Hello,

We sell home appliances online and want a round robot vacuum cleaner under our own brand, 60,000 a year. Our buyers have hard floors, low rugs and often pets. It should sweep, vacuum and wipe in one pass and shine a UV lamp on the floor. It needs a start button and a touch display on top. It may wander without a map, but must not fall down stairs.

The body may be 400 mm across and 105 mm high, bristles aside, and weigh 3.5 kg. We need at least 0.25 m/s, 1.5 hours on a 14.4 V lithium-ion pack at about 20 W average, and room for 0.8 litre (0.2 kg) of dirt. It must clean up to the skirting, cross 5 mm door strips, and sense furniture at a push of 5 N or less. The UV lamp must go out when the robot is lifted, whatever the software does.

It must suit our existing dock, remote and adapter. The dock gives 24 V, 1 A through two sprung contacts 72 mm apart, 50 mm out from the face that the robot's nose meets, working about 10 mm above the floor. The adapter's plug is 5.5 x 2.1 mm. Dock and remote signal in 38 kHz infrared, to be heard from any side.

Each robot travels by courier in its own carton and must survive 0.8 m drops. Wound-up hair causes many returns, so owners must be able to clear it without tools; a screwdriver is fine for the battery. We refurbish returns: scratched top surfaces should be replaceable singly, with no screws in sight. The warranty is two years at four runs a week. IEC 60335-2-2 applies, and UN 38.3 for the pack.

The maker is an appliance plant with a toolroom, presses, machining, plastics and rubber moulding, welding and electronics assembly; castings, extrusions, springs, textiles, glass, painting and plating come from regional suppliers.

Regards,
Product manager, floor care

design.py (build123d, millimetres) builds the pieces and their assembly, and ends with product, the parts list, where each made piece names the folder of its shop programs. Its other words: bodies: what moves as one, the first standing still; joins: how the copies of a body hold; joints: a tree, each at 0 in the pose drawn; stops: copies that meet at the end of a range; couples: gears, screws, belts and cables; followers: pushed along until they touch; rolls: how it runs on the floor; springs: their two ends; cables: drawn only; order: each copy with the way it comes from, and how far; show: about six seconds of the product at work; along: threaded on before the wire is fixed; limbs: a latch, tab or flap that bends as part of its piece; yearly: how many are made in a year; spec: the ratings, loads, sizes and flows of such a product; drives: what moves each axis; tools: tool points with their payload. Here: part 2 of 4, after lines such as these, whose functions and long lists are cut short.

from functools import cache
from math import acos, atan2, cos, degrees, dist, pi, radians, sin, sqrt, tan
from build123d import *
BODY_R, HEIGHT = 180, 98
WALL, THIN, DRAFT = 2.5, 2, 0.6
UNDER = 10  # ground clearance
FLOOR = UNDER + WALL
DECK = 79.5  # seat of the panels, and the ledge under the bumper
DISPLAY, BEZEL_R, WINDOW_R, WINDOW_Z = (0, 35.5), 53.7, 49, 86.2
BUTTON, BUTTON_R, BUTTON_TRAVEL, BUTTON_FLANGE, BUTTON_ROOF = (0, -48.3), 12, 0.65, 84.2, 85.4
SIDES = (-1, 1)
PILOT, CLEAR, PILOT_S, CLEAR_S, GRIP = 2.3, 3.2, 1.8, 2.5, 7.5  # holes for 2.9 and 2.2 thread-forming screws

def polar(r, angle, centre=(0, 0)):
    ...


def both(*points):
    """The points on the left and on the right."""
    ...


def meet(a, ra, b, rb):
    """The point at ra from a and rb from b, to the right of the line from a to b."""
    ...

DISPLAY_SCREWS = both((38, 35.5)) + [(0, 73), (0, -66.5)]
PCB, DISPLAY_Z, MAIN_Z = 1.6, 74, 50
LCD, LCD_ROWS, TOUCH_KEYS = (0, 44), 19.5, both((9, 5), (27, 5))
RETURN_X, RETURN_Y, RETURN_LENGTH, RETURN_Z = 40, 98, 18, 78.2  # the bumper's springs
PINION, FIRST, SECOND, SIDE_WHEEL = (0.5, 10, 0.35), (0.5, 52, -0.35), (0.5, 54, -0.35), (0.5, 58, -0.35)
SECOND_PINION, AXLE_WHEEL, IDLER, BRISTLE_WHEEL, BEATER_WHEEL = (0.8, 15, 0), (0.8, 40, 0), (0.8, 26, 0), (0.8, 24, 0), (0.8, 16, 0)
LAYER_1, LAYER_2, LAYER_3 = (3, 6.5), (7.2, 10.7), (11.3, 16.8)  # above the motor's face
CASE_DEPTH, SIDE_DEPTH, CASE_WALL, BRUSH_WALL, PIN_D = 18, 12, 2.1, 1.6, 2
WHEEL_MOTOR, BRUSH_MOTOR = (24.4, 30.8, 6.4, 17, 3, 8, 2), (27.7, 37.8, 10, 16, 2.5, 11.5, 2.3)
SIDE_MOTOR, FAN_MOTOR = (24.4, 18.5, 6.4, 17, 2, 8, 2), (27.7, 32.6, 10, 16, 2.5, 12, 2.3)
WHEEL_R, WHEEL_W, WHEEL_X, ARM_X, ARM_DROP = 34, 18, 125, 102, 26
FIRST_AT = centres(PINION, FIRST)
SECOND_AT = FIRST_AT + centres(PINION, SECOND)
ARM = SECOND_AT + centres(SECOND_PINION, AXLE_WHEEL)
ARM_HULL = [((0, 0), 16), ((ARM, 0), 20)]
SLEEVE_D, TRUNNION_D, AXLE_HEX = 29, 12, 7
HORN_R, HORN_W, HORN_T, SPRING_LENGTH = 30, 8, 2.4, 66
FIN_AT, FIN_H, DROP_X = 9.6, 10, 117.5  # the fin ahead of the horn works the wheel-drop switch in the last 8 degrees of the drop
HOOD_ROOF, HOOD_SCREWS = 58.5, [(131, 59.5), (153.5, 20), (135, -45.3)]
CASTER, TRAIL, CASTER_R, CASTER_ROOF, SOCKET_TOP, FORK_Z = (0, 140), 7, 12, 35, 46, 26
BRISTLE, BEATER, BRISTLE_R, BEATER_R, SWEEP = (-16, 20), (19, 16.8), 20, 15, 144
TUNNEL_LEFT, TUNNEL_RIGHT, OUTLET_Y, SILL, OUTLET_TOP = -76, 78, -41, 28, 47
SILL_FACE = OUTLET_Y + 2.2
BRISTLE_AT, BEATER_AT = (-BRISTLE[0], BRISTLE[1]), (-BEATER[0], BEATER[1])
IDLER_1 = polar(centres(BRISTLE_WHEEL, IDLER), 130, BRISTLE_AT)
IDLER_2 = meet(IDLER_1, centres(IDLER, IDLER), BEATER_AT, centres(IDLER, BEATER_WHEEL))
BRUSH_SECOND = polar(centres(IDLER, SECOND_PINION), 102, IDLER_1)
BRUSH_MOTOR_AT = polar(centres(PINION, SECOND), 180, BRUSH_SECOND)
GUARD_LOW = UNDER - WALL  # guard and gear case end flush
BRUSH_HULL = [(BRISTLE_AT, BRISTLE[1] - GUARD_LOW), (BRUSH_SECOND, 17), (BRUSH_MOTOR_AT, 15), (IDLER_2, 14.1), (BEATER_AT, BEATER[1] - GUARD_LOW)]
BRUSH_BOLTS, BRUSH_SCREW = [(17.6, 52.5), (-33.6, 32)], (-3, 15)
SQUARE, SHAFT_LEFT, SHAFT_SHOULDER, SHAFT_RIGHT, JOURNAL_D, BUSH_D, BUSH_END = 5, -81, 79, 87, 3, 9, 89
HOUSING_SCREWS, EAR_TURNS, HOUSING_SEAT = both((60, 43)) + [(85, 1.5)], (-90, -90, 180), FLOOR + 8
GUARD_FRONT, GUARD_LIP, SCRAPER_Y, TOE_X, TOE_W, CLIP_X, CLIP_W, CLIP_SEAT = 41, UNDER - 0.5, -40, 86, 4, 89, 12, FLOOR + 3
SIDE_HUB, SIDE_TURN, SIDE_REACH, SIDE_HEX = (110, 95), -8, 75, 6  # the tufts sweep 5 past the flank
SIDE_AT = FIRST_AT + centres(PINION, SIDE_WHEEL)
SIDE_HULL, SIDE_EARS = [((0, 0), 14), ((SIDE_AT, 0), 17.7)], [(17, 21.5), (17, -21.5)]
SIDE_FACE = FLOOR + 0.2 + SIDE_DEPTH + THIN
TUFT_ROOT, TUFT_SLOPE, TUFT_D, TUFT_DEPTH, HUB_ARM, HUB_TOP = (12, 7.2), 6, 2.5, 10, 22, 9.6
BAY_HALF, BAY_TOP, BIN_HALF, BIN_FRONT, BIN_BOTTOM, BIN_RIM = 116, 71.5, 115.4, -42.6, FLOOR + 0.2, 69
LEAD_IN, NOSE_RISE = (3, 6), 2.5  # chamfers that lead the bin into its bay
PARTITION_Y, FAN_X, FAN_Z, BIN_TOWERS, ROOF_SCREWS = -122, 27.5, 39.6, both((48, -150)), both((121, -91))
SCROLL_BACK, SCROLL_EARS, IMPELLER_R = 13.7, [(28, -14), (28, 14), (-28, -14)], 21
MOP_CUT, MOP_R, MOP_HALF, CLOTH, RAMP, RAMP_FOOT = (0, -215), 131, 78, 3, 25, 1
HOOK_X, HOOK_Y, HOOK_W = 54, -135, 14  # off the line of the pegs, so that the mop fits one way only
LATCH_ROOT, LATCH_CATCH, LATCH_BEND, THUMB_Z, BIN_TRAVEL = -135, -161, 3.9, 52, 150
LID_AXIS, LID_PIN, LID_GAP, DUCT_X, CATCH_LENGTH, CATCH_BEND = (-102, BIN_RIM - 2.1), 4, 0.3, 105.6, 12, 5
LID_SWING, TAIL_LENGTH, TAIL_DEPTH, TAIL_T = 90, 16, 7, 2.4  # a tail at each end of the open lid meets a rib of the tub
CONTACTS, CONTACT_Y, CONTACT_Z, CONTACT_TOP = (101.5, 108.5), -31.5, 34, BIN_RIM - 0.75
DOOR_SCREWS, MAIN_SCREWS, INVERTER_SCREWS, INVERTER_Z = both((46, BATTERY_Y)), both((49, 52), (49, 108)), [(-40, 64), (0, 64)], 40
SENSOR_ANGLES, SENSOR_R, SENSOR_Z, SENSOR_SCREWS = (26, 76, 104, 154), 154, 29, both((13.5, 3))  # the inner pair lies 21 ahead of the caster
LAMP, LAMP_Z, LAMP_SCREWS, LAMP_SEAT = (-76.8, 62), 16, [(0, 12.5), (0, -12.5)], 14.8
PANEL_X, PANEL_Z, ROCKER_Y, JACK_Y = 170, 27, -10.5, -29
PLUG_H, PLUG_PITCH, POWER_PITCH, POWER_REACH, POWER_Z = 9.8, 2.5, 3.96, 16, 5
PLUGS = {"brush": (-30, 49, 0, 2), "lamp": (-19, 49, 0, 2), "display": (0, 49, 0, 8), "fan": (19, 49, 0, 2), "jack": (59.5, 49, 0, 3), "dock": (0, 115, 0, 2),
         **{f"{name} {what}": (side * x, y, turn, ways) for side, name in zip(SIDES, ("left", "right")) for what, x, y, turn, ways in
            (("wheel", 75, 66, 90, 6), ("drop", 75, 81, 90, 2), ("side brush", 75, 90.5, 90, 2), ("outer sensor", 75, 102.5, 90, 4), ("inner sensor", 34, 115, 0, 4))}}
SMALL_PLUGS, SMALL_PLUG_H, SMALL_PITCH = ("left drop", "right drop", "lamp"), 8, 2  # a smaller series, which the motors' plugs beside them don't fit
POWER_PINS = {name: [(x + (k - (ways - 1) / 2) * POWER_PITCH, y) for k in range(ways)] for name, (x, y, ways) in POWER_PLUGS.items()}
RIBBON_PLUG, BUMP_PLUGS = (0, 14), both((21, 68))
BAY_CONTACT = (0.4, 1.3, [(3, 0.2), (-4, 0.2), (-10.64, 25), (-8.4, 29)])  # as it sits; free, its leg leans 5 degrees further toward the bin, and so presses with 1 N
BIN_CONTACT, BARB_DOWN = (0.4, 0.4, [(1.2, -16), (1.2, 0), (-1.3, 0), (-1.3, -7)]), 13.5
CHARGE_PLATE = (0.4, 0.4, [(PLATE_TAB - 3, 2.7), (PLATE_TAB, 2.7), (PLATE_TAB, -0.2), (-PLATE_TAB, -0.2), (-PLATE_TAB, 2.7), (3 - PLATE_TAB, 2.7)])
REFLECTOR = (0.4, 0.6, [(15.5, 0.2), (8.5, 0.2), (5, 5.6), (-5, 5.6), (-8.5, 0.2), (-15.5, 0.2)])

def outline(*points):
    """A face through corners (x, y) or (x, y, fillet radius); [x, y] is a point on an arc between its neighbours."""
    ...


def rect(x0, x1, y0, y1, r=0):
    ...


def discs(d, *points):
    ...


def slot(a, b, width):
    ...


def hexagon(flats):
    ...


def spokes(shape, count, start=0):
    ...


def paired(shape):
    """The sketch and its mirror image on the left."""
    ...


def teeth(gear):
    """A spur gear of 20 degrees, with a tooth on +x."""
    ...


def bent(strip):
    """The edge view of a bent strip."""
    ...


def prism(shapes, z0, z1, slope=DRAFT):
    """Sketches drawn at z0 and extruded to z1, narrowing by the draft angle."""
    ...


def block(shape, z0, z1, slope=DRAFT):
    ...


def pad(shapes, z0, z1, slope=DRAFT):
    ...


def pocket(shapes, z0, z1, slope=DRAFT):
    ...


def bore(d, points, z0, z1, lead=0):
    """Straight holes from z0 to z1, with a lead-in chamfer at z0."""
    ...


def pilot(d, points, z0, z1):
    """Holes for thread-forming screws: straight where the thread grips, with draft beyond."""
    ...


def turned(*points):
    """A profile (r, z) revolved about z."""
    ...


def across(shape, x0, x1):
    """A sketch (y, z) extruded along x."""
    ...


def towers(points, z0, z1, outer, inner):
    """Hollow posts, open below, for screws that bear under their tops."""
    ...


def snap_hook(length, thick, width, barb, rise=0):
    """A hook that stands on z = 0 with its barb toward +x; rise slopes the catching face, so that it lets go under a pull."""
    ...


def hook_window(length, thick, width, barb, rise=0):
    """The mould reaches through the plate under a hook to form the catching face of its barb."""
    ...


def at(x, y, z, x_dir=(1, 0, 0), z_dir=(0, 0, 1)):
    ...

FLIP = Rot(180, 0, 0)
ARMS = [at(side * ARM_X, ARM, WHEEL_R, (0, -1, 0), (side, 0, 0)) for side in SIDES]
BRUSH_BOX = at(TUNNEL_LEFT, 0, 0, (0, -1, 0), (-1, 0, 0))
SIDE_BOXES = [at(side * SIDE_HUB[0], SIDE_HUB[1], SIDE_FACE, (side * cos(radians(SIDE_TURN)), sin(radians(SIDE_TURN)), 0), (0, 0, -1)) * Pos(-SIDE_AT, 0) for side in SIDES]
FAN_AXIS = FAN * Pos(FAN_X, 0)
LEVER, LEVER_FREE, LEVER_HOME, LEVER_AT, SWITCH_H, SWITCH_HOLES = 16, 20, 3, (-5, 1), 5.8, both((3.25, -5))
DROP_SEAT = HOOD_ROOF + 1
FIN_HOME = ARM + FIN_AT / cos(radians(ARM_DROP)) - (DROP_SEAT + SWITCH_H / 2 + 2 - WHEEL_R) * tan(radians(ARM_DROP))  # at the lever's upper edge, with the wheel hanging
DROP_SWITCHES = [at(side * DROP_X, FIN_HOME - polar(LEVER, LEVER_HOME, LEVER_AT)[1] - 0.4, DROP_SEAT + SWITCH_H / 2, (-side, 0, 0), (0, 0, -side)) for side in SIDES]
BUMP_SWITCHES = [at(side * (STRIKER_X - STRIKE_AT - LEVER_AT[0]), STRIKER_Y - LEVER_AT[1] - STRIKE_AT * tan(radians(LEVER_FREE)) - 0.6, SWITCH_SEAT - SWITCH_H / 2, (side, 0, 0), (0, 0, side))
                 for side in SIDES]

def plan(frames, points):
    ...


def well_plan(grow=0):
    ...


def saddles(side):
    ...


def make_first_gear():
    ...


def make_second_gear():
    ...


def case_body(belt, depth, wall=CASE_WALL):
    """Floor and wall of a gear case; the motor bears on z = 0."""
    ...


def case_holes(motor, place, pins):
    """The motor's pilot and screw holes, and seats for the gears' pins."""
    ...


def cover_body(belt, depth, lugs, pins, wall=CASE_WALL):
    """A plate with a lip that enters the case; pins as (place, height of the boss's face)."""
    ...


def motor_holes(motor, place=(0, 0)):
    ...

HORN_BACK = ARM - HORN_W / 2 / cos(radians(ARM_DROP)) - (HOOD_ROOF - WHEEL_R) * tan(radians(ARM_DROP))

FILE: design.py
STAPLE_Y, SPRING_X, SPRING_Z = ARM - HORN_W / 2 - SPRING_LENGTH, ARM_X + HORN_T / 2, WHEEL_R + HORN_R


def staple_gap(side):
    return block(rect(side * (SPRING_X - 1.3), side * (SPRING_X + 2.3), STAPLE_Y - 7.2, STAPLE_Y + 2), HOOD_ROOF - 3, SPRING_Z - 1.2)


def saddle_windows(side):
    return [s & block(rect(-200, 200, 0, 100), WHEEL_R, 60, 0) for s in saddles(side)]


def make_wheel_hood(side):
    def shape(inset):
        low = block(well_plan(WALL - inset), WHEEL_R, HOOD_ROOF - inset)
        top, r = 2 * WHEEL_R + 4.5 - inset, 30 - inset
        arch = across(outline((-39.3 + inset, 50), (44.8 - inset, 50), (33, top - 9), (15, top, r - 8), (-14, top, r - 8), (-31, top - 9)), ARM_X, 160)
        return low + (arch & block(rect(ARM_X + 17.8 + inset, WHEEL_X + WHEEL_W + 5 - inset, -60, 60), WHEEL_R, 80))

    with BuildPart() as hood:
        add(shape(0))
        pad([slot(p, polar(r, a, p), 8) for p, (r, a) in zip(HOOD_SCREWS, ((8, 130), (5, 180), (5, 90)))], WHEEL_R, WHEEL_R + WALL, 0)
        add([shape(2.2), *saddles(1)], mode=Mode.SUBTRACT)
        pad(rect(SPRING_X - 3.4, SPRING_X + 4.4, STAPLE_Y - 3, STAPLE_Y), HOOD_ROOF - 1, SPRING_Z + 1.4)
        pad(rect(SPRING_X - 3.4, SPRING_X + 4.4, STAPLE_Y - 7, STAPLE_Y - 2), HOOD_ROOF - 1, SPRING_Z - 1.5)  # buttresses
        add(staple_gap(1), mode=Mode.SUBTRACT)
        pad(rect(ARM_X - 1.5, ARM_X + CASE_DEPTH + 1.5, -2, 2), HOOD_ROOF - 1, WHEEL_R + ARM_HULL[1][1])  # the body rests on the gear case, right over the axle
        ahead = ARM + FIN_AT + HORN_T + 0.8
        pocket(rect(ARM_X - 0.3, ARM_X + HORN_T + 0.5, HORN_BACK, ahead) + rect(ARM_X, ARM_X + FIN_H + 0.6, FIN_HOME + 2, ahead), HOOD_ROOF - 3, HOOD_ROOF, 0)  # its rear end stops the drop
        screws = plan(DROP_SWITCHES[1:], SWITCH_HOLES)
        for end in (DROP_SEAT, DROP_SEAT - GRIP):
            pad(discs(4.6, *screws), HOOD_ROOF - 1, end)
        bore(PILOT_S, screws, DROP_SEAT, DROP_SEAT - GRIP, 0.3)
        bore(CLEAR, HOOD_SCREWS, WHEEL_R, WHEEL_R + WALL)
        if side < 0:
            mirror(about=Plane.YZ, mode=Mode.REPLACE)
    return hood.part


@cache
def make_wheel_hub():
    mid, r = WHEEL_W / 2, WHEEL_R - 4
    with BuildPart() as hub:
        add(turned((0, 0), (6.1, 0), (6.3, mid - 1.2), (r - 2.2, mid - 1.2), (r - 2, 0), (r - 0.2, 0), (r, mid - 1), (r + 1, mid - 1), (r + 1, mid + 1), (r, mid + 1), (r - 0.2, WHEEL_W),
                   (r - 2, WHEEL_W), (r - 2.2, mid + 1.2), (6.3, mid + 1.2), (6.1, 14), (4.4, 14), (4.2, 9.5), (0, 9.5)))
        ribs = spokes(rect(5.3, r - 1, -0.75, 0.75), 6)
        pad(ribs, mid, 3)
        pad(ribs, mid, 13.5)
        pocket(hexagon(AXLE_HEX + 0.15), 0, 7)
        bore(CLEAR, [(0, 0)], 0, WHEEL_W)
    return hub.part


def make_tyre():
    mid, lugs = WHEEL_W / 2, 24
    with BuildPart() as tyre:
        lug = discs(2 * WHEEL_R) & rect(WHEEL_R - 3, WHEEL_R + 1, -3, 3)
        for end, start in ((0.3, 0), (WHEEL_W - 0.3, 180 / lugs)):
            pad(discs(2 * WHEEL_R - 3) - discs(2 * WHEEL_R - 9), mid, end, 1)
            pad(spokes(lug, lugs, start), mid, end, 1)
        add(make_wheel_hub(), mode=Mode.SUBTRACT)
    return tyre.part


def caster_axle_hole():
    return across(discs(3, (-TRAIL, CASTER_R)), -10.6, 40)


def make_caster_fork():
    with BuildPart() as fork:
        pad(discs(38), FORK_Z, FORK_Z + 2.2, 0)
        pad(discs(9), FORK_Z + 1, CASTER_ROOF - 0.1)
        cheek = across(outline((-15, FORK_Z + 1), (-TRAIL - 4.5, CASTER_R - 4.5, 4), (-TRAIL + 3.5, CASTER_R - 4.5, 4), (13, FORK_Z + 1)), -12, 12)
        add([cheek & half for half in prism(paired(rect(7.3, 10.4, -20, 20)), FORK_Z + 1, 0)])
        add(caster_axle_hole(), mode=Mode.SUBTRACT)
        bore(3.94, [(0, 0)], FORK_Z, CASTER_ROOF, 0.3)
    return fork.part


def make_caster_roller():
    r = CASTER_R
    with BuildPart() as roller:
        add(turned((1.6, -7), (3.6, -7), (3.8, -1.2), (r - 2.8, -1.2), (r - 3.2 + 0.6, -6.5), (r - 1.2, -6.5), [r, 0], (r - 1.2, 6.5), (r - 2.6, 6.5), (r - 2.8, 1.2), (3.8, 1.2), (3.6, 7), (1.6, 7)))
    return roller.part


STEM_HEAD, STEM_GROOVE = (7, 1.4), SOCKET_TOP + 0.2 - FORK_Z
STEM_LENGTH = STEM_GROOVE + 2.3


def make_caster_stem():
    (d, h), z = STEM_HEAD, STEM_GROOVE
    with BuildPart() as stem:
        add(turned((0, -h), (d / 2, -h, 0.3), (d / 2, 0), (2, 0), (2, z), (1.6, z), (1.6, z + 0.65), (2, z + 0.65), (2, STEM_LENGTH - 0.4), (1.6, STEM_LENGTH), (0, STEM_LENGTH)))
    return stem.part


# ================================================================ brush head
def tunnel(grow):
    """The section round both rollers, open below and to the bin."""
    big, small = OUTLET_TOP - BRISTLE[1] + grow, BEATER_R + 2 + grow
    dip = meet(BEATER, small, BRISTLE, big)
    foot = (BEATER[0] + small + 0.05, FLOOR)
    return outline((OUTLET_Y, FLOOR), foot, polar(small, 2, BEATER), list(polar(small, 45, BEATER)), dip, list(polar(big, 65, BRISTLE)), polar(big, 90, BRISTLE), (OUTLET_Y, OUTLET_TOP + grow))


def tunnel_room():
    return across(tunnel(0) + rect(-60, -30, FLOOR, OUTLET_TOP), -90, 90) & block(rect(TUNNEL_LEFT + 2.2, TUNNEL_RIGHT, -60, 60), FLOOR, 60)


def shaft_notches(x0, x1, r):
    return [across(outline((y - r - 0.2, FLOOR), (y + r + 0.2, FLOOR), (y + r, z), [y, z + r], (y - r, z)), x0, x1) for y, z in (BRISTLE, BEATER)]


def bolt_holes():
    return [across(discs(PILOT, (-x, z)), TUNNEL_LEFT - 1, TUNNEL_LEFT + 13) for x, z in BRUSH_BOLTS]


def sill_relief():
    return block(rect(-100, 100, -60, OUTLET_Y + 2.7), FLOOR, SILL + 0.2)


def housing_core():
    """The openings of the tunnel, in which the halves of its mould meet."""
    return [across(rect(-70, OUTLET_Y + 0.6, FLOOR, OUTLET_TOP), -100, 110), *shaft_notches(BUSH_END - 2, BUSH_END + 1.2, BUSH_D / 2 + 0.1)]


def housing_ears(shape):
    """A sketch at each screw, its +x toward the tunnel."""
    return [Pos(*p) * Rot(0, 0, turn) * shape for p, turn in zip(HOUSING_SCREWS, EAR_TURNS)]


EAR = discs(7) + rect(0, 6.5, -3.5, 3.5)


def make_brush_housing():
    with BuildPart() as housing:
        add(across(tunnel(2.2), TUNNEL_LEFT, 90) & block(rect(-100, TUNNEL_RIGHT + 2.2, OUTLET_Y - 1, 60), FLOOR, 60))
        add([n & block(rect(70, BUSH_END, -60, 60), FLOOR, 60) for n in shaft_notches(TUNNEL_RIGHT, BUSH_END + 1, BUSH_D / 2 + 2.3)])
        add([block(rect(TUNNEL_LEFT - 5, TUNNEL_LEFT + 14.5, -x - 3.2, -x + 3.2), z - 9, z + 3.2) & block(rect(TUNNEL_LEFT, 0, -60, 60), 0, 70, 0) for x, z in BRUSH_BOLTS])
        pad(housing_ears(EAR), HOUSING_SEAT, HOUSING_SEAT + WALL, 0)
        pad(housing_ears(EAR & rect(4.3, 7, -4, 4)), HOUSING_SEAT, FLOOR)
        add([tunnel_room(), sill_relief(), *bolt_holes(), *shaft_notches(TUNNEL_LEFT - 1, TUNNEL_LEFT + 4, 4.5), *shaft_notches(TUNNEL_RIGHT - 2, BUSH_END + 1, BUSH_D / 2 + 0.1)], mode=Mode.SUBTRACT)
        bore(CLEAR, HOUSING_SCREWS, HOUSING_SEAT, HOUSING_SEAT + WALL)
    return housing.part


def make_brush_case():
    rollers = [BRISTLE_AT, BEATER_AT]
    with BuildPart() as case:
        case_body(BRUSH_HULL, CASE_DEPTH, BRUSH_WALL)
        add(prism(discs(6.6, *BRUSH_BOLTS), 0, CASE_DEPTH) + prism(discs(5.4, BRUSH_SCREW), 1, CASE_DEPTH) + prism(discs(13.2, *rollers), 1, LAYER_3[0] - 0.2))
        pocket(discs(10.25, *rollers), LAYER_3[0] - 0.2, 0)
        case_holes(BRUSH_MOTOR, BRUSH_MOTOR_AT, [BRUSH_SECOND, IDLER_1, IDLER_2])
        pocket(discs(CLEAR, *BRUSH_BOLTS), 0, CASE_DEPTH, -DRAFT)
        pilot(PILOT_S, [BRUSH_SCREW], CASE_DEPTH, THIN)
    return case.part


def make_brush_cover():
    rollers, top = [BRISTLE_AT, BEATER_AT], CASE_DEPTH + THIN
    with BuildPart() as cover:
        cover_body(BRUSH_HULL, CASE_DEPTH, discs(6.6, *BRUSH_BOLTS), [(BRUSH_SECOND, LAYER_3[1] + 0.4), (IDLER_1, LAYER_3[1] + 0.2), (IDLER_2, LAYER_3[1] + 0.2)], BRUSH_WALL)
        pad(discs(11.2, *rollers), top - 1, LAYER_3[1] + 0.3)
        bore(8.25, rollers, LAYER_3[1] + 0.3, top, 0.4)
        bore(CLEAR, BRUSH_BOLTS, CASE_DEPTH, top)
        bore(CLEAR_S, [BRUSH_SCREW], CASE_DEPTH, top)
    return cover.part


@cache
def make_roller_shaft():
    half = SQUARE / 2
    with BuildPart() as shaft:
        add(across(rect(-half, half, -half, half), SHAFT_LEFT, SHAFT_SHOULDER))
        add(across(discs(JOURNAL_D), SHAFT_SHOULDER, SHAFT_RIGHT))
        chamfer(shaft.edges().sort_by(Axis.X)[-1], 0.4)
    return shaft.part


def make_beater():
    """Four soft vanes between two hair shields, moulded over the shaft."""
    end = SWEEP / 2
    with BuildPart() as beater:
        add(Rot(0, 90, 0) * turned((0, -end), (9, 0.2 - end), (9, 1.8 - end), (5, 2 - end), (5, end - 2), (9, end - 1.8), (9, end - 0.2), (0, end)))
        for way in (-1, 1):
            pad(rect(1 - end, end - 1, -1.1, 1.1), 0, way * (BEATER_R - 0.02), 1.8)
        pad(rect(1 - end, end - 1, 0.02 - BEATER_R, BEATER_R - 0.02), -0.8, 0.8, 0)
        add(make_roller_shaft(), mode=Mode.SUBTRACT)
    return beater.part


BUSH_GATE, BUSH_DIMPLE = (2.8, 0), 0.6  # a dimple keeps the gate's vestige off the guard's stop


def make_roller_bush():
    with BuildPart() as bush:
        pad(discs(BUSH_D), BUSH_END - SHAFT_SHOULDER - 0.2, 0)
        bore(JOURNAL_D + 0.15, [(0, 0)], BUSH_END - SHAFT_SHOULDER - 0.2, BUSH_END - SHAFT_RIGHT - 0.2, 0.4)
        bore(2, [BUSH_GATE], 0, BUSH_DIMPLE, 0.2)
    return bush.part


# a clip is a hairpin spring: a finger pushes its free leg 2.4 forward with 6 N, and the barb leaves the sill
CLIP_ROOT, CLIP_TOP, CLIP_T, CLIP_BARB = -31.4, 26, 1.5, 0.7
CLIP_BACK = SILL_FACE + 0.3
CLIP_MID = (CLIP_ROOT + CLIP_BACK + CLIP_T) / 2
CLIP_INSIDE = [(CLIP_BACK + CLIP_T + 0.05, GUARD_LOW), (CLIP_BACK + CLIP_T + 0.2, CLIP_SEAT + 2), (CLIP_MID - 0.6, CLIP_TOP), [CLIP_MID, CLIP_TOP + 0.6], (CLIP_MID + 0.6, CLIP_TOP),
               (CLIP_ROOT, UNDER), (CLIP_ROOT, GUARD_LOW)]


def guard_clips():
    r, seat, tip = CLIP_T + 0.6, CLIP_SEAT + 0.1, SILL_FACE - CLIP_BARB
    side = outline(*CLIP_INSIDE, (CLIP_ROOT + CLIP_T, GUARD_LOW), (CLIP_ROOT + CLIP_T, UNDER), (CLIP_MID + r, CLIP_TOP), [CLIP_MID, CLIP_TOP + r], (CLIP_MID - r, CLIP_TOP),
                   (CLIP_BACK + 0.5, seat + 3.5), (tip, seat + 0.5), (tip, seat), (CLIP_BACK, seat), (CLIP_BACK + 0.1, GUARD_LOW))
    widths = paired(rect(CLIP_X - CLIP_W / 2, CLIP_X + CLIP_W / 2, -45, -25))
    return [across(side, -100, 100) & (block(width, GUARD_LIP, 30) + block(width, GUARD_LIP, GUARD_LOW, 0)) for width in widths]


def guard_toes():
    y, z = GUARD_FRONT, FLOOR + 0.15
    side = outline((y - 5.5, GUARD_LIP), (y, GUARD_LIP), (y, z), (y + 3, z), (y + 3, z + 1.3), (y + 2.3, z + THIN), (y - 2, z + THIN))
    return [across(side, -100, 100) & width for width in prism(paired(rect(TOE_X - TOE_W / 2, TOE_X + TOE_W / 2, 30, 50)), GUARD_LIP, 20)]


def make_brush_guard():
    """It hooks over the floor by two toes in front and swings shut on two clips, without a tool."""
    low, end, half = GUARD_LOW, SWEEP / 2, CLIP_X + CLIP_W / 2
    with BuildPart() as guard:
        frame = rect(-half - 1.5, half + 1.5, CLIP_ROOT, GUARD_FRONT) + rect(-81, 81, -46, 0, 2) - rect(-100, TUNNEL_LEFT + 0.5, -25, 27)
        pad(frame - rect(-end - 0.7, end + 4, -34.5, 33.8, 1.5), low, UNDER, 0)
        add(across(outline((GUARD_FRONT - (GUARD_LIP - low) / tan(radians(RAMP)), low), (GUARD_FRONT, low), (GUARD_FRONT, GUARD_LIP)), -100, 100), mode=Mode.SUBTRACT)  # rides up over sills
        add(guard_clips() + guard_toes())
        for y, z in (BRISTLE, BEATER):  # a rest under each bush and a stop behind it
            pad(rect(SHAFT_SHOULDER + 1, BUSH_END + 1, y - 1.2, y + 1.2), UNDER - 0.3, z - BUSH_D / 2 - 0.05)
            pad(rect(BUSH_END + 0.05, BUSH_END + 2.3, y - 2.5, y + 2.5), UNDER - 0.3, z + 1)
        pocket(rect(-end - 0.3, end + 0.3, SCRAPER_Y - 2.7, SCRAPER_Y + 2.7), UNDER, UNDER - 1.2, 0)
        pocket(rect(-end - 0.3, end + 0.3, SCRAPER_Y - 0.9, SCRAPER_Y + 0.9), low, UNDER, 0)
    return guard.part


SCRAPER = [(-2.5, 0), (-2.5, -1.2), (-0.8, -1.2), (-0.4, -UNDER), (0.4, -UNDER), (0.8, -1.2), (2.5, -1.2), (2.5, 0)]


def make_scraper():
    with BuildPart() as scraper:
        add(across(outline(*SCRAPER), -SWEEP / 2, SWEEP / 2))
    return scraper.part


# ================================================================ side brushes
def make_side_case():
    with BuildPart() as case:
        pad([slot((x, y), (x, y * 0.7), 7.5) for x, y in SIDE_EARS], 0, THIN, 0)
        case_body(SIDE_HULL, SIDE_DEPTH)
        pad(discs(6.2, (SIDE_AT, 0)), 1, LAYER_2[0] - 0.2)
        bore(3.7, [(SIDE_AT, 0)], LAYER_2[0] - 0.2, THIN, 0.3)
        case_holes(SIDE_MOTOR, (0, 0), [(FIRST_AT, 0)])
        bore(CLEAR, SIDE_EARS, 0, THIN)
    return case.part


SIDE_HOOK = (SIDE_DEPTH + 0.1, 1.5, 6, 0.8)
SIDE_HOOKS = [at(x + way * (r + 0.1), 0, SIDE_DEPTH, (-way, 0, 0), (0, 0, -1)) for way, ((x, _), r) in zip(SIDES, SIDE_HULL)]


def make_side_cover():
    """A hook at each end snaps over the case."""
    with BuildPart() as cover:
        cover_body(SIDE_HULL, SIDE_DEPTH, None, [((FIRST_AT, 0), LAYER_2[1] + 0.5)])
        add([place * block(rect(-2, 2.2, -5.5, 5.5, 1), 0, -THIN, 0) for place in SIDE_HOOKS])
        add([place * hook_window(*SIDE_HOOK) for place in SIDE_HOOKS], mode=Mode.SUBTRACT)
        add([place * snap_hook(*SIDE_HOOK) for place in SIDE_HOOKS])
        pad(discs(11, (SIDE_AT, 0)), SIDE_DEPTH + 1, LAYER_2[1] + 0.25)
        pad(discs(13, (SIDE_AT, 0)), SIDE_DEPTH + 1, SIDE_FACE - HUB_TOP - 1, 0)
        bore(8.3, [(SIDE_AT, 0)], LAYER_2[1] + 0.25, SIDE_FACE, 0.3)
    return cover.part


TUFTS = [Rot(0, 0, a) * Pos(TUFT_ROOT[0], 0, TUFT_ROOT[1]) * Rot(0, 90 + TUFT_SLOPE, 0) for a in (90, 270)]


def make_side_brush_hub(drilled=True):
    low = HUB_TOP - 6.6
    with BuildPart() as hub:
        pad(discs(24), HUB_TOP, HUB_TOP - 1.6, 0)
        pad([discs(11), *spokes(rect(4.5, HUB_ARM, -2.1, 2.1), len(TUFTS), 90)], HUB_TOP, low)
        pocket(hexagon(SIDE_HEX + 0.15), HUB_TOP, HUB_TOP - 3, 0)
        bore(5.5, [(0, 0)], low, HUB_TOP - 4.6)
        bore(CLEAR_S, [(0, 0)], low, HUB_TOP)
        if drilled:
            add([place * block(discs(TUFT_D), 0, TUFT_DEPTH + 2, 0) for place in TUFTS], mode=Mode.SUBTRACT)
    return hub.part


# ================================================================ bin
def bin_shape(inset):
    z, r, half, (side, run) = BIN_BOTTOM + inset, BODY_R - inset, BIN_HALF - inset, LEAD_IN
    drum = turned((0, z), (r - 5.3 + 0.6 * inset, z), (r - 0.5, z + 4.8 - 0.6 * inset), (r, BIN_RIM), (0, BIN_RIM))
    front, start = BIN_FRONT - 2.55 if inset else BIN_FRONT + 2, BIN_FRONT - run - inset / 4
    right = [(half, -200), (half, start), (half - (front - start) * side / run, front)]
    nose = across(outline((-200, z), (start, z), (start + 2 * run, z + 2 * NOSE_RISE), (start + 2 * run, 80), (-200, 80)), -120, 120)
    return drum & nose & block(outline(*right, *[(-x, y) for x, y in right[::-1]]), z, 80, -DRAFT)


def bin_mouth():
    return Plane.XZ * block(rect(*SEAL, 2), -BIN_FRONT - 1, -BIN_FRONT + 4, 1)


def bin_vents():
    slots = [r for x in (22, 54) for z in (27, 34, 41, 48) for r in paired(rect(x, x + 28, z, z + 3))]
    inside = block(discs(2 * BODY_R - 7.5), 0, 70, 0)
    return [Plane.XZ * s - inside for s in prism(slots, 140, 200, -DRAFT)]


def latch_notch():
    return block(rect(-13, 13, -220, -170), THUMB_Z - 5.5, 110, -DRAFT)

def pin_seats():
    y, z = LID_AXIS
    r = LID_PIN / 2 + 0.1
    side = outline((y - r, z), [y, z - r], (y + r, z), (y + r + 0.05, BIN_RIM + 1), (y - r - 0.05, BIN_RIM + 1))
    return [across(side, way * (DUCT_X - 1), way * (DUCT_X + 3.4)) for way in SIDES]


def make_bin_tub():
    floor, bead = BIN_BOTTOM + THIN, BIN_RIM - CATCH_LENGTH - 0.9
    with BuildPart() as room:
        add(bin_shape(THIN))
        partition = paired(rect(52, 120, PARTITION_Y, PARTITION_Y + 2.6))
        x0, x1, x2, y = DUCT_X, DUCT_X + 2.4, CONTACTS[0] - 3.5, LID_AXIS[0] + TAIL_DEPTH + 0.1
        duct = outline((x0, PARTITION_Y + 1), (x1, PARTITION_Y + 1), (x1, -54), (x2, -54), (x2, -40), (x2 - 2.4, -40), (x2 - 2.4, -56.4), (x0, -56.4))  # for the fan's leads
        pier = outline((-x0, PARTITION_Y + 1), (-x0, y + 2.4), (-120, y + 2.4), (-120, y), (-x1, y), (-x1, PARTITION_Y + 1))  # for the lid's left pin
        pocket([partition[0] + duct, partition[1] + pier], floor, BIN_RIM)
        pocket(paired(rect(x0 - TAIL_T - 0.8, x0 + 1, y, y + 1.8)), LID_AXIS[1] - TAIL_DEPTH - 2.5, floor, -DRAFT)  # the lid's stops
        pocket(rect(-53, 53, PARTITION_Y, PARTITION_Y + 2.6), floor, floor + 2)
        pocket(paired(rect(44, 54, PARTITION_Y - 3.9, PARTITION_Y - 2.1)), floor, floor + 5)  # behind the fan plate
    with BuildPart() as tub:
        add(bin_shape(0) & block(rect(-200, 200, -200, BIN_FRONT), 0, 80, 0))
        add([room.part, bin_mouth(), latch_notch(), *bin_vents(), *pin_seats()], mode=Mode.SUBTRACT)
        add(across(outline((BIN_FRONT, bead), (BIN_FRONT + 0.8, bead + 0.8), (BIN_FRONT + 0.8, bead + 1.2), (BIN_FRONT, bead + 3.2)), -5, 5))  # the lid's catch snaps over this
        towers(BIN_TOWERS, BIN_BOTTOM, BIN_RIM - 8, 11, 7.2)
        bore(CLEAR_S, BIN_TOWERS, BIN_RIM - 12, BIN_RIM)
        pocket(paired(rect(HOOK_X - 2.2, HOOK_X + 0.1, HOOK_Y - HOOK_W / 2 - 0.3, HOOK_Y + HOOK_W / 2 + 0.3)), BIN_BOTTOM, floor, 0)
        pocket(rect(108.2, 113, PARTITION_Y - 1, PARTITION_Y + 4), BIN_RIM - 8, BIN_RIM + 1, -DRAFT)
        pocket([rect(x - 2.7, x + 2.7, BIN_FRONT - 3, BIN_FRONT + 1) for x in CONTACTS], BIN_RIM - 1, BIN_RIM + 1, 0)
        add([Plane.XZ * barb for barb in prism(discs(2.3, *[(x, CONTACT_TOP - BARB_DOWN) for x in CONTACTS]), -BIN_FRONT, -BIN_FRONT - 0.4, 5)])  # the contacts snap over these
    return tub.part


LID_R = BIN_RIM + THIN - LID_AXIS[1]
LID_BACK = LID_AXIS[0] - LID_R - LID_GAP
LID_CATCH, LID_CATCH_AT = (CATCH_LENGTH, 1.3, 12, 0.75, 0.75), at(0, BIN_FRONT + 0.95, BIN_RIM, (0, -1, 0), (0, 0, -1))


def make_bin_lid():
    """It turns on two pins that the fan cover holds down in the tub; its catch lets go at 7 N on the finger tab."""
    half, inner, top, (y, z), (side, run) = BIN_HALF + 0.5, DUCT_X - 0.3, BIN_RIM + THIN, LID_AXIS, LEAD_IN
    right = [(inner, y), (inner, y + LID_R + 0.5), (half, y + LID_R + 0.5), (half, BIN_FRONT - run), (half - side, BIN_FRONT)]
    heel = outline((y, top), list(polar(LID_R, 135, LID_AXIS)), (y - LID_R, z), (y - LID_R + THIN, z), list(polar(LID_R - THIN, 135, LID_AXIS)), (y, BIN_RIM))
    tail = outline((y - TAIL_LENGTH, z), (y - TAIL_LENGTH, z - TAIL_DEPTH), (y + 3, z - TAIL_DEPTH), (y + 42, z), (y + 42, BIN_RIM + 1), (y - 1, BIN_RIM + 1), (y - 3, z + 1), (y - 3, z))
    with BuildPart() as lid:
        pad(outline(*right, *[(-a, b) for a, b in right[::-1]]), BIN_RIM, top, 0)
        add(across(outline((BIN_FRONT - 3, top), (BIN_FRONT, top - 1.2), (BIN_FRONT, top)), -half, half), mode=Mode.SUBTRACT)
        add(across(heel, -inner, inner))
        for way, strip in zip((1, -1), paired(rect(inner - TAIL_T, inner, -130, BIN_FRONT))):
            add(across(tail, -half, half) & (block(strip, z, top, 0) + block(strip, z, z - TAIL_DEPTH)))
            add(across(discs(LID_PIN, LID_AXIS), way * (inner - 1), way * (DUCT_X + 3)))
        left, duct = LEAD_IN[0] + 2 - half, CONTACTS[0] - 5.7
        pad(rect(left, duct, y + 9, BIN_FRONT - 2.25) - rect(left + 1.5, duct - 1.5, y, BIN_FRONT - 3.75), BIN_RIM, BIN_RIM - WALL, 2)
        pad([rect(x - 0.6, x + 0.6, y + 9, BIN_FRONT - 3) for x in (-70, -25, 25, 70)], BIN_RIM, BIN_RIM - 2, 2)
        add(across(outline((BIN_FRONT - 4, BIN_RIM), (BIN_FRONT + 9, BIN_RIM), (BIN_FRONT + 9, top - 1), (BIN_FRONT + 6, top), (BIN_FRONT - 4, top)), -11, 11))
        add(LID_CATCH_AT * hook_window(*LID_CATCH), mode=Mode.SUBTRACT)
        add(LID_CATCH_AT * snap_hook(*LID_CATCH))
    return lid.part


def thumb_recess():
    """A pocket 21 wide, 16.5 high and 15 deep, behind a lip by which the bin is drawn."""
    return block(rect(-10.4, 10.4, -177.4, LATCH_CATCH - 3), THUMB_Z, 110, -DRAFT) + block(rect(-10.5, 10.5, -220, -170), THUMB_Z + 3, 110, -DRAFT)


def make_fan_cover():
    """Its middle is a springy tongue whose barb latches the bin behind a keeper of the top shell."""
    half, top = BIN_HALF + 0.5, BIN_RIM + THIN
    with BuildPart() as cover:
        plate = (discs(2 * BODY_R - 0.4) & rect(-half, half, -200, LID_BACK)) + paired(rect(DUCT_X, half, LID_BACK - 1, LID_AXIS[0] + 1.8))
        pad(plate - paired(rect(12, 13.6, -200, LATCH_ROOT)) - rect(-13, 13, -200, LATCH_CATCH - 2), BIN_RIM, top, 0)
        pad(rect(0.3 - DUCT_X, DUCT_X - 0.3, LID_BACK - 1.6, LID_BACK), BIN_RIM, LID_AXIS[1] + LID_GAP, 1)  # closes on the lid's heel
        pad(rect(-12, 12, -179.3, LATCH_CATCH - 1), top, THUMB_Z - THIN)
        add(thumb_recess(), mode=Mode.SUBTRACT)
        add(across(outline((LATCH_CATCH, top - 1), (LATCH_CATCH + 5, top - 1), (LATCH_CATCH + 5, top), (LATCH_CATCH + 1, top + 1.7), (LATCH_CATCH, top + 1.7)), -9, 9))
        pad(discs(5.2, *BIN_TOWERS), BIN_RIM, BIN_RIM - 8)
        pad(paired(rect(44, 54, PARTITION_Y - 3.3, PARTITION_Y - 1.55)), BIN_RIM, BIN_RIM - 3)  # behind the fan plate
        pilot(PILOT_S, BIN_TOWERS, BIN_RIM - 8, BIN_RIM + 0.5)
    return cover.part


FILTER, FILTER_SEAT, FILTER_FACE = (-49.5, 49.5, -20.7, 23.7), -5, -13


def make_fan_plate():
    """The filter sits in its front, the scroll on its back."""
    x0, x1, y0, y1 = FILTER
    ears = [(FAN_X + x, y) for x, y in SCROLL_EARS]
    with BuildPart() as plate:
        pad(rect(-58.5, 58.5, BIN_BOTTOM + THIN - FAN_Z + 0.05, BIN_RIM - FAN_Z - 0.15, 1), 0, THIN, 0)
        pad(rect(x0 - 1.9, x1 + 1.9, y0 - 1.9, y1 + 1.9, 2) - rect(*FILTER), 0, FILTER_FACE)
        pad([rect(x0 - 1, x1 + 1, y - 0.65, y + 0.65) for y in (y0 + 3, y1 - 3)], 0, FILTER_SEAT)
        pad(discs(5.4, *ears), THIN, SCROLL_BACK)
        bore(24, [(FAN_X, 0)], 0, THIN, 1)
        pilot(PILOT_S, ears, SCROLL_BACK, THIN)
    return plate.part


def make_scroll():
    centre, r = (0.8, 1.2), 23.5
    with BuildPart() as scroll:
        outer = discs(2 * r + 3.4, centre) + rect(-32, centre[0], 8.3, centre[1] + r + 1.6)
        inner = discs(2 * r, centre) + rect(-33, centre[0], 10, centre[1] + r - 0.1)
        pad(outer + [slot(p, (p[0] * 0.7, p[1] * 0.7), 6.5) for p in SCROLL_EARS], SCROLL_BACK, SCROLL_BACK + THIN, 0)
        pad(outer - inner, SCROLL_BACK, THIN)
        bore(FAN_MOTOR[2] + 0.1, [(0, 0)], SCROLL_BACK + THIN, SCROLL_BACK, 0.3)
        bore(FAN_MOTOR[4] + 0.2, motor_holes(FAN_MOTOR), SCROLL_BACK, SCROLL_BACK + THIN)
        bore(CLEAR_S, SCROLL_EARS, SCROLL_BACK, SCROLL_BACK + THIN)
    return scroll.part


def make_impeller():
    back, r = SCROLL_BACK - 2.6, IMPELLER_R - 0.3
    with BuildPart() as impeller:
        pad(discs(2 * IMPELLER_R), back, back - 1.5, 0)
        vane = outline(polar(10, 0), list(polar(15.5, -19)), polar(r, -32), polar(r, -36.5), list(polar(15.5, -25)), polar(10, -9))
        pad(spokes(vane, 9), back - 1.5, THIN + 0.6, 1)
        pad(discs(6), back - 1.5, 5, 3)
        bore(FAN_MOTOR[6], [(0, 0)], back, 5, 0.3)
    return impeller.part


SEAL, SEAL_W, SEAL_T = (TUNNEL_LEFT + 3, TUNNEL_RIGHT - 1, SILL, OUTLET_TOP), 3, 2.2  # soft open-cell PU of 4 kPa, squeezed by 27 to 36% with about 4 N


def make_bin_seal():
    x0, x1, z0, z1 = SEAL
    with BuildPart() as seal:
        pad(rect(x0 - SEAL_W, x1 + SEAL_W, z0 - SEAL_W, z1 + SEAL_W, 3) - rect(x0, x1, z0, z1, 2), 0, SEAL_T, 0)
    return seal.part


def mop_plan(inset=0):
    return discs(2 * (172 - inset)) & rect(inset - MOP_HALF, MOP_HALF - inset, -200, -60)


RAMP_TOP = BIN_BOTTOM - 1.2
RAMP_R = MOP_R - (RAMP_TOP - RAMP_FOOT) / tan(radians(RAMP))
MOP_HOOK = (BIN_BOTTOM - CLOTH, 1.35, HOOK_W, 0.65, 0.55)
MOP_HOOKS = [at(side * HOOK_X, HOOK_Y, CLOTH + THIN, (side, 0, 0)) for side in SIDES]


def make_mop_plate():
    """Its front is a ramp from above the floor of the chassis down to the cloth. Two pegs take the drag and two hooks clip it under the bin; they let go at about 25 N."""
    root, brim = CLOTH + THIN, MOP_R - THIN
    outside = turned((0, CLOTH), (RAMP_R - THIN, CLOTH), (RAMP_R - THIN, RAMP_FOOT), (RAMP_R, RAMP_FOOT), (MOP_R, RAMP_TOP), (MOP_R, BIN_BOTTOM), (0, BIN_BOTTOM))
    inside = turned((0, root), (brim - (BIN_BOTTOM - root) / tan(radians(RAMP)), root), (brim, BIN_BOTTOM), (0, BIN_BOTTOM))
    with BuildPart() as plate:
        add(Pos(*MOP_CUT) * outside & block(mop_plan(), BIN_BOTTOM, 0))
        add(Pos(*MOP_CUT) * inside & block(mop_plan(THIN), BIN_BOTTOM, 0), mode=Mode.SUBTRACT)
        add([place * hook_window(*MOP_HOOK) for place in MOP_HOOKS], mode=Mode.SUBTRACT)
        add([place * snap_hook(*MOP_HOOK) for place in MOP_HOOKS])
        pad(discs(7.1, *BIN_TOWERS) - discs(3.8, *BIN_TOWERS), root - 0.4, BIN_BOTTOM + 4)
    return plate.part


def make_mop_cloth():
    with BuildPart() as cloth:
        pad(mop_plan(0.2) & discs(2 * (RAMP_R - THIN - 0.3), MOP_CUT), 0, CLOTH, 0)
    return cloth.part


# ================================================================ stampings, lamp and springs
CONTACT_W, TAB_W, PLATE_SIZE, REFLECTOR_SIZE = 5, 6, (20, 18), (32, 10)


def make_bay_contact():
    with BuildPart() as contact:
        add(across(bent(BAY_CONTACT), -CONTACT_W / 2, CONTACT_W / 2))
        bore(2.4, [(0, 0)], -1, 1)
    return contact.part


def make_bin_contact():
    with BuildPart() as contact:
        add(across(bent(BIN_CONTACT), -CONTACT_W / 2, CONTACT_W / 2))
        add(Plane.XZ * block(discs(2.4, (0, -BARB_DOWN)), 0, -3, 0), mode=Mode.SUBTRACT)
    return contact.part


def make_charging_plate(strip=CHARGE_PLATE):
    """Two tabs pass through the floor and are folded over."""
    w, d = PLATE_SIZE
    with BuildPart() as plate:
        add(across(bent(strip), -TAB_W / 2, TAB_W / 2))
        pad(rect(-w / 2, w / 2, -d / 2, d / 2, 2), -strip[0], 0, 0)
    return plate.part


REFLECTOR_SKIRT = 10


def make_reflector():
    long, tab = REFLECTOR_SIZE
    with BuildPart() as reflector:
        add(across(bent(REFLECTOR), -long / 2, long / 2))
        pocket([r for way in (-1, 1) for r in paired(rect(tab / 2, long, way * REFLECTOR_SKIRT, way * 20))], -1, 1, 0)
        bore(CLEAR_S, LAMP_SCREWS, -1, 1)
    return reflector.part


def make_lamp_holder():
    low, top = FLOOR - LAMP_Z, LAMP_SEAT + 5.7 - LAMP_Z
    with BuildPart() as holder:
        pad(outline((-7, low), (7, low), (7, 0), (4.4, top), (-4.4, top), (-7, 0)), 0, 4, 1)
        bore(3.9, [(0, 0)], 0, 4)
    return holder.part


# springs as (wire, outer diameter, active coils, free length, fitted length, ends)
# the wheel spring's hooks reach on round the staple and through the horn's eye, 70.7 apart
WHEEL_SPRING = (0.8, 7.5, 35, 41, SPRING_LENGTH, "hooks")  # 8.2 N at the wheel, with its initial tension: the rated torque doesn't lift the body
BUMPER_SPRING = (0.35, 5.9, 12, 28, RETURN_LENGTH, "closed")
BUTTON_SPRING = (0.45, 6.5, 4, 10, BUTTON_ROOF - DECK, "closed")


def make_spring(spring):
    # the room that the coil takes when fitted
    wire, outer, _, _, fitted, _ = spring
    with BuildPart() as coil:
        pad(discs(outer) - discs(outer - 2 * wire), 0, fitted, 0)
    return coil.part


# ================================================================ boards
MAIN_OUTLINE = [(-80, 44), (80, 44), (80, 112), (72, 120), (-72, 120), (-80, 112)]
DISPLAY_OUTLINE = [(-10, -71), (10, -71), (10, -14), (36, -4), (43, 10), (43, 70), (34, 79), (9, 82), (9, 123), (-9, 123), (-9, 82), (-34, 79), (-43, 70), (-43, 10), (-36, -4), (-10, -14)]
SENSOR_OUTLINE = [(-11.5, -6), (11.5, -6), (17, 0), (17, 6), (12, 9), (-12, 9), (-17, 6), (-17, 0)]


def make_board(corners, holes, d):
    with BuildPart() as board:
        pad(outline(*corners), 0, PCB, 0)
        bore(d, holes, 0, PCB)
    return board.part


def make_main_board():
    with BuildPart() as board:
        add(make_board(MAIN_OUTLINE, MAIN_SCREWS, CLEAR))
        bore(1.7, POWER_PINS["battery"] + POWER_PINS["switch"], PCB, 0)
    return board.part


def make_display_board():
    return make_board(DISPLAY_OUTLINE, DISPLAY_SCREWS, 2.7)


def make_sensor_board():
    return make_board(SENSOR_OUTLINE, SENSOR_SCREWS, 2.7)


# ================================================================ bought parts
@cache
def make_screw(d, length, tapping=True):
    head, high = (1.9 * d, 0.83 * d) if tapping else {2: (4, 1.6), 2.5: (5, 2.1), 3: (5.6, 2.4)}[d]
    tip = [(0.1 * d, -length), (d / 2, 0.8 * d - length)] if tapping else [(0.38 * d, -length), (d / 2, 0.3 - length)]
    with BuildPart() as screw:
        add(turned((0, -length), *tip, (d / 2, 0), (head / 2, 0), (head / 2, 0.55 * high), (0.32 * head, high), (0, high)))
        pocket(rect(-0.5 * d, 0.5 * d, -0.12 * d, 0.12 * d) + rect(-0.12 * d, 0.12 * d, -0.5 * d, 0.5 * d), high, 0.35 * high, 0)
    return screw.part


def make_pin(d, length):
    with BuildPart() as pin:
        add(turned((0, 0), (d / 2 - 0.2, 0), (d / 2, 0.2), (d / 2, length - 0.2), (d / 2 - 0.2, length), (0, length)))
    return pin.part


def make_motor(motor):
    d, length, boss, _, thread, _, shaft = motor
    r = shaft / 2 + 0.03
    with BuildPart() as can:
        add(turned((r, 1.6), (boss / 2, 1.6), (boss / 2, 0), (d / 2, 0, 1), (d / 2, -length, 0.5), (3.5, -length), (3.5, -length - 2), (r, -length - 2)))
        pad([Pos(0, way * (d / 2 - 3.5)) * rect(-1.2, 1.2, -0.25, 0.25) for way in (-1, 1)], -length, -length - 2.5, 0)
        bore(thread, motor_holes(motor), 0, -4)
    return can.part


def knurl(d):
    """A straight knurl that stands 0.08 proud of a shaft."""
    return outline(*[polar(d / 2 + (0.08 if k % 2 else -0.05), 15 * k) for k in range(24)])


def make_rotor(motor, tail=0, knurled=0):
    with BuildPart() as shaft:
        pad(discs(motor[6]), -motor[1] - 2 - tail, motor[5] - knurled, 0)
        if knurled:
            pad(knurl(motor[6]), motor[5] - knurled, motor[5], 0)
    return shaft.part


def make_caster_axle():
    with BuildPart() as axle:
        add(make_pin(3, 17.6))
        pad(knurl(3), 17.3, 20, 0)
    return axle.part


def make_pinion(motor):
    with BuildPart() as pinion:
        pad(teeth(PINION), 0, 5, 0)
        bore(motor[6] - 0.02, [(0, 0)], 0, 5)
    return pinion.part


def make_washer(outer, inner, thick):
    with BuildPart() as washer:
        pad(discs(outer) - discs(inner), 0, thick, 0)
    return washer.part


def make_encoder_board():
    with BuildPart() as board:
        pad(discs(24) - discs(7.4), 0, -1.2, 0)
        pad([Rot(0, 0, a) * rect(7.2, 9, -2, 2) for a in (-45, 45)], -1.2, -4.6, 0)  # Hall switches
        pad(rect(-12.2, -7.5, -6.5, 6.5), -1.2, -6, 0)  # socket
    return board.part


def make_switch_body():
    with BuildPart() as body:
        pad(rect(-6.4, 6.4, -6.5, 0) + [rect(x - 0.45, x + 0.45, -9.5, -6) for x in (-5, 0, 5)], -SWITCH_H / 2, SWITCH_H / 2, 0)
        for way in (-1, 1):
            pad(rect(-6.4, -3.6, -1, 2.2), way * 2.05, way * SWITCH_H / 2, 0)
        bore(2.3, SWITCH_HOLES, -3, 3)
    return body.part


def make_switch_lever():
    with BuildPart() as lever:
        pad(discs(1.6) + rect(0, LEVER, -0.25, 0.25), -2, 2, 0)
    return lever.part


def make_tact_switch():
    with BuildPart() as switch:
        pad(rect(-2.6, 2.6, -2.6, 2.6), 0, 1.1, 0)
        bore(2.6, [(0, 0)], 1.1, 0.4)
    return switch.part


def make_box(w, d, h):
    with BuildPart() as box:
        pad(rect(-w / 2, w / 2, -d / 2, d / 2), 0, h, 0)
    return box.part


def make_plug(ways):
    """JST XH header with its keyed plug."""
    half = (ways + 1) * PLUG_PITCH / 2 - 0.05
    with BuildPart() as plug:
        pad(rect(-half, half, -2.4, 3.35), 0, 7, 0)
        pad(rect(0.8 - half, half - 0.8, -1.7, 2.4) + [rect(x - 0.5, x + 0.5, -2.4, 0) for x in (1.8 - half, half - 1.8)], 7, PLUG_H, 0)
    return plug.part


def make_small_plug():
    """JST PH two-way header with its keyed plug."""
    half = SMALL_PITCH / 2 + 1.95
    with BuildPart() as plug:
        pad(rect(-half, half, -1.7, 2.8), 0, 6, 0)
        pad(rect(0.6 - half, half - 0.6, -1.1, 2.3) + rect(-0.5, 0.5, -1.7, 0), 6, SMALL_PLUG_H, 0)
    return plug.part


def make_power_plug(ways):
    """JST VH side-entry header with its locking plug, which comes from -y."""
    half = ways * POWER_PITCH / 2
    with BuildPart() as plug:
        pad(rect(-half, half, -5.2, 0.6), 0, 8.5, 0)
        pad(rect(-half, half, -POWER_REACH, -5.2), 1.5, 8.5, 0)
        pad(rect(-2.5, 2.5, -13, -3), 8.5, 10.5, 0)
    return plug.part


def make_diode(legs, bent_by=0):
    """A 3 mm infrared LED or phototransistor, looking along +z; its legs may be bent toward -y."""
    with BuildPart() as diode:
        add(turned((0, 0), (1.9, 0), (1.9, 1), (1.5, 1), (1.5, 3.8), list(polar(1.5, 45, (0, 3.8))), (0, 5.3)))
        pad(paired(rect(1.02, 1.52, -0.25, 0.25)), 0, -legs, 0)
        if bent_by:
            pad(paired(rect(1.02, 1.52, -bent_by, 0.25)), 0.25 - legs, -0.25 - legs, 0)
    return diode.part


RECEIVER_LEGS = -6


def make_receiver():
    """It lies on its back and looks up at the cone."""
    with BuildPart() as receiver:
        pad(rect(-2.5, 2.5, -4.3, 2.6), 0, 2.8, 0)
        add(turned((0, 2.8), (2, 2.8), list(polar(2, 45, (0, 2.8))), (0, 4.8)))
        pad(rect(-2.8, 2.8, RECEIVER_LEGS - 0.3, -4.3), 0, 1.4, 0)
    return receiver.part


def make_lcd():
    with BuildPart() as lcd:
        pad([rect(-15, 15, y - 0.25, y + 0.25) for y in (-LCD_ROWS, LCD_ROWS)], 0, 4, 0)
        pad(rect(-31, 31, -20, 20), 4, WINDOW_Z - DISPLAY_Z - PCB - 0.5, 0)
    return lcd.part


def make_battery():
    with BuildPart() as pack:
        add(Plane.XZ * block(rect(-37, 37, 0, 19, 9), -34.5, 34.5, 0))
    return pack.part


def make_battery_plug():
    """The socket snaps into the bay's roof; the pack's plug hangs under it, behind the door."""
    with BuildPart() as plug:
        pad(rect(-3, 3, -5.2, 5.2), -10, 6.5, 0)
        pad(rect(-4, 4, -7, 7), -1.2, 0, 0)
        add([across(wing, -1.5, 1.5) for wing in paired(outline((5, WALL), (5.8, WALL), (5.2, 6), (5, 6)))])
    return plug.part


def make_rocker():
    with BuildPart() as rocker:
        pad(rect(-10.5, 10.5, -7.5, 7.5), 0, 2, 0)
        pad(rect(-9.5, 9.5, -6.35, 6.35), 0, -11, 0)
        pad([rect(x - 0.4, x + 0.4, -2.4, 2.4) for x in (-3.5, 3.5)], -11, -17.1, 0)
        add(Plane.XZ * block(outline((-8.3, 2), (8.3, 2), (8.3, 5.1), (0, 3.1), (-8.3, 2.2)), -5, 5, 0))
        add([Plane.XZ * block(s, -2, 2, 0) for s in paired(outline((9, -2.5), (10, -2.5), (9.4, -7), (9, -7)))])  # snap wings
    return rocker.part


def make_jack():
    with BuildPart() as jack:
        add(turned((0, -13), (3.25, -13), (3.25, -8), (4, -8), (4, 0), (5, 0), (5, 2), (2.85, 2), (2.85, -7), (1, -7), (1, 0), (0, 0)))
    return jack.part


def make_jack_nut():
    with BuildPart() as nut:
        pad(hexagon(13) - discs(8), 0, 4, 0)
    return nut.part


def make_clip():
    with BuildPart() as clip:
        pad(discs(7) - discs(3.2) - rect(0, 4, -1.35, 1.35), 0, 0.6, 0)
    return clip.part


def make_inverter():
    with BuildPart() as inverter:
        pad(rect(-24, 24, -8, 8) - discs(CLEAR_S, *both((20, 0))), 0, PCB, 0)
        pad([rect(-14, 2, -6, 6), discs(6, (8, 3.5)), rect(5, 15, -7, -2)], PCB, 7.5, 0)
    return inverter.part


def make_filter():
    x0, x1, y0, y1 = FILTER
    with BuildPart() as element:
        pad(rect(x0 - 0.06, x1 + 0.06, y0 - 0.06, y1 + 0.06) - rect(x0 + 1.5, x1 - 1.5, y0 + 1.5, y1 - 1.5), FILTER_SEAT, FILTER_FACE, -DRAFT)
        pad(paired(rect(x1 - 1.3, x1 - 0.1, -8, 8)), FILTER_FACE, FILTER_FACE - 9, 0)  # pull tabs
        folds = [(x0 + 1 + (x1 - x0 - 2) * k / 32, 1.2 - FILTER_SEAT if k % 2 else -FILTER_FACE - 0.4) for k in range(33)]
        add(Plane.XZ * block(outline(*folds, *[(x, z - 1) for x, z in folds[::-1]]), y0 + 1, y1 - 1, 0).rotate(Axis.X, 180))
    return element.part


def make_bristle_sleeve():
    """Four rows of tufts in a chevron."""
    end, half = SWEEP / 2, SQUARE / 2 - 0.02
    tuft = turned((0, 4.5), (1, 4.5), (1.7, BRISTLE_R - 0.08), (0, BRISTLE_R - 0.08))
    with BuildPart() as sleeve:
        add(Rot(0, 90, 0) * turned((0, -end), (11, -end), (11, 1.5 - end), (6, 1.5 - end), (6, end - 1.5), (11, end - 1.5), (11, end), (0, end)))
        add([Pos(x, 0, 0) * Rot(90 * row + 1.2 * abs(x), 0, 0) * tuft for x in (5.8 * (k - 11.5) for k in range(24)) for row in range(4)])
        add(across(rect(-half, half, -half, half), -end, end), mode=Mode.SUBTRACT)
    return sleeve.part


def make_tuft():
    length = (SIDE_REACH - TUFT_ROOT[0]) / cos(radians(TUFT_SLOPE))
    with BuildPart() as tuft:
        pad(discs(TUFT_D + 0.08), 0, TUFT_DEPTH + 2, 0)
        with BuildSketch(Plane.XY.offset(TUFT_DEPTH + 2)):
            Circle(TUFT_D / 2 + 0.04)
        with BuildSketch(Plane.XY.offset(length - 0.3)):
            Ellipse(0.5, 2.8)
        loft()
    return tuft.part


# ================================================================ gear trains: each gear's place and turn in its case
def meshed(place, wheel, turn, other_place, other):
    """The turn of the other gear at which its gaps take this wheel's teeth."""
    way = degrees(atan2(other_place[1] - place[1], other_place[0] - place[0]))
    return way + 180 - 180 / other[1] - (turn - way) * wheel[1] / other[1]


def train(place, turn, *stages):
    """From the output to the motor; a stage is (wheel, the next gear's place, the teeth that mesh with it)."""
    places = [Pos(*place) * Rot(0, 0, turn)]
    for wheel, next_place, other in stages:
        place, turn = next_place, meshed(place, wheel, turn, next_place, other)
        places.append(Pos(*place) * Rot(0, 0, turn))
    return places


WHEEL_TRAIN = train((ARM, 0), 0, (AXLE_WHEEL, (SECOND_AT, 0), SECOND_PINION), (SECOND, (FIRST_AT, 0), PINION), (FIRST, (0, 0), PINION))
BRUSH_TRAIN = train(BRISTLE_AT, 0, (BRISTLE_WHEEL, IDLER_1, IDLER), (IDLER, BRUSH_SECOND, SECOND_PINION), (SECOND, BRUSH_MOTOR_AT, PINION))
BEATER_TRAIN = train(BRISTLE_AT, 0, (BRISTLE_WHEEL, IDLER_1, IDLER), (IDLER, IDLER_2, IDLER), (IDLER, BEATER_AT, BEATER_WHEEL))[2:]
SIDE_OUT = degrees(atan2(SIDE_HUB[1], SIDE_HUB[0]))
SIDE_TRAINS = [train((SIDE_AT, 0), side * (SIDE_TURN - SIDE_OUT), (SIDE_WHEEL, (FIRST_AT, 0), PINION), (FIRST, (0, 0), PINION)) for side in SIDES]
SIDE_BRUSHES = [Pos(side * SIDE_HUB[0], SIDE_HUB[1]) * Rot(0, 0, 90 + side * (SIDE_OUT - 90)) for side in SIDES]
ROLLERS = [BRUSH_BOX * gear * Pos(0, 0, TUNNEL_LEFT) * Rot(0, 90, 0) for gear in (BRUSH_TRAIN[0], BEATER_TRAIN[1])]
FAN_SEAT = FAN_AXIS * Pos(0, 0, SCROLL_BACK + THIN) * FLIP
BRUSH_SEAT = BRUSH_BOX * Pos(*BRUSH_MOTOR_AT)
PINIONS = [place * Pos(0, 0, 2.6) for place in [arm * WHEEL_TRAIN[3] for arm in ARMS] + [box * t[2] for box, t in zip(SIDE_BOXES, SIDE_TRAINS)]]
SWITCHES = DROP_SWITCHES + BUMP_SWITCHES
ALONG_Y, ALONG_X, PLUG_BACK = Rot(-90, 0, 0), Rot(0, 90, 0), 3.35
PANEL = at(PANEL_X, 0, PANEL_Z, (0, 1, 0), (1, 0, 0))
MAIN_TOP, DISPLAY_TOP = MAIN_Z + PCB, DISPLAY_Z + PCB
SOCKETS = {ways: [Pos(x, y, MAIN_TOP) * Rot(0, 0, turn) for name, (x, y, turn, n) in PLUGS.items() if n == ways and name not in SMALL_PLUGS] for ways in (2, 3, 4, 6, 8)}
SMALL_SOCKETS = [Pos(x, y, MAIN_TOP) * Rot(0, 0, turn) for x, y, turn, _ in map(PLUGS.get, SMALL_PLUGS)]
SOCKETS[2] += [at(x, y, DISPLAY_Z - PLUG_BACK, (-1, 0, 0), (0, 1, 0)) for x, y in BUMP_PLUGS]
SOCKETS[8] += [at(*RIBBON_PLUG, DISPLAY_Z - PLUG_BACK, (1, 0, 0), (0, -1, 0))]


def above(points, z, frame=Location()):
    """Places of screws whose heads lie on top."""
    return [frame * Pos(x, y, z) for x, y in points]


def below(points, z, frame=Location()):
    return [place * FLIP for place in above(points, z, frame)]


def copies(piece, places):
    return [place * piece for place in places]


if __name__ == "__main__":
    screw, small = make_screw(2.9, 9.5), make_screw(2.2, 6.5)
    first_gear, second_gear = make_first_gear(), make_second_gear()
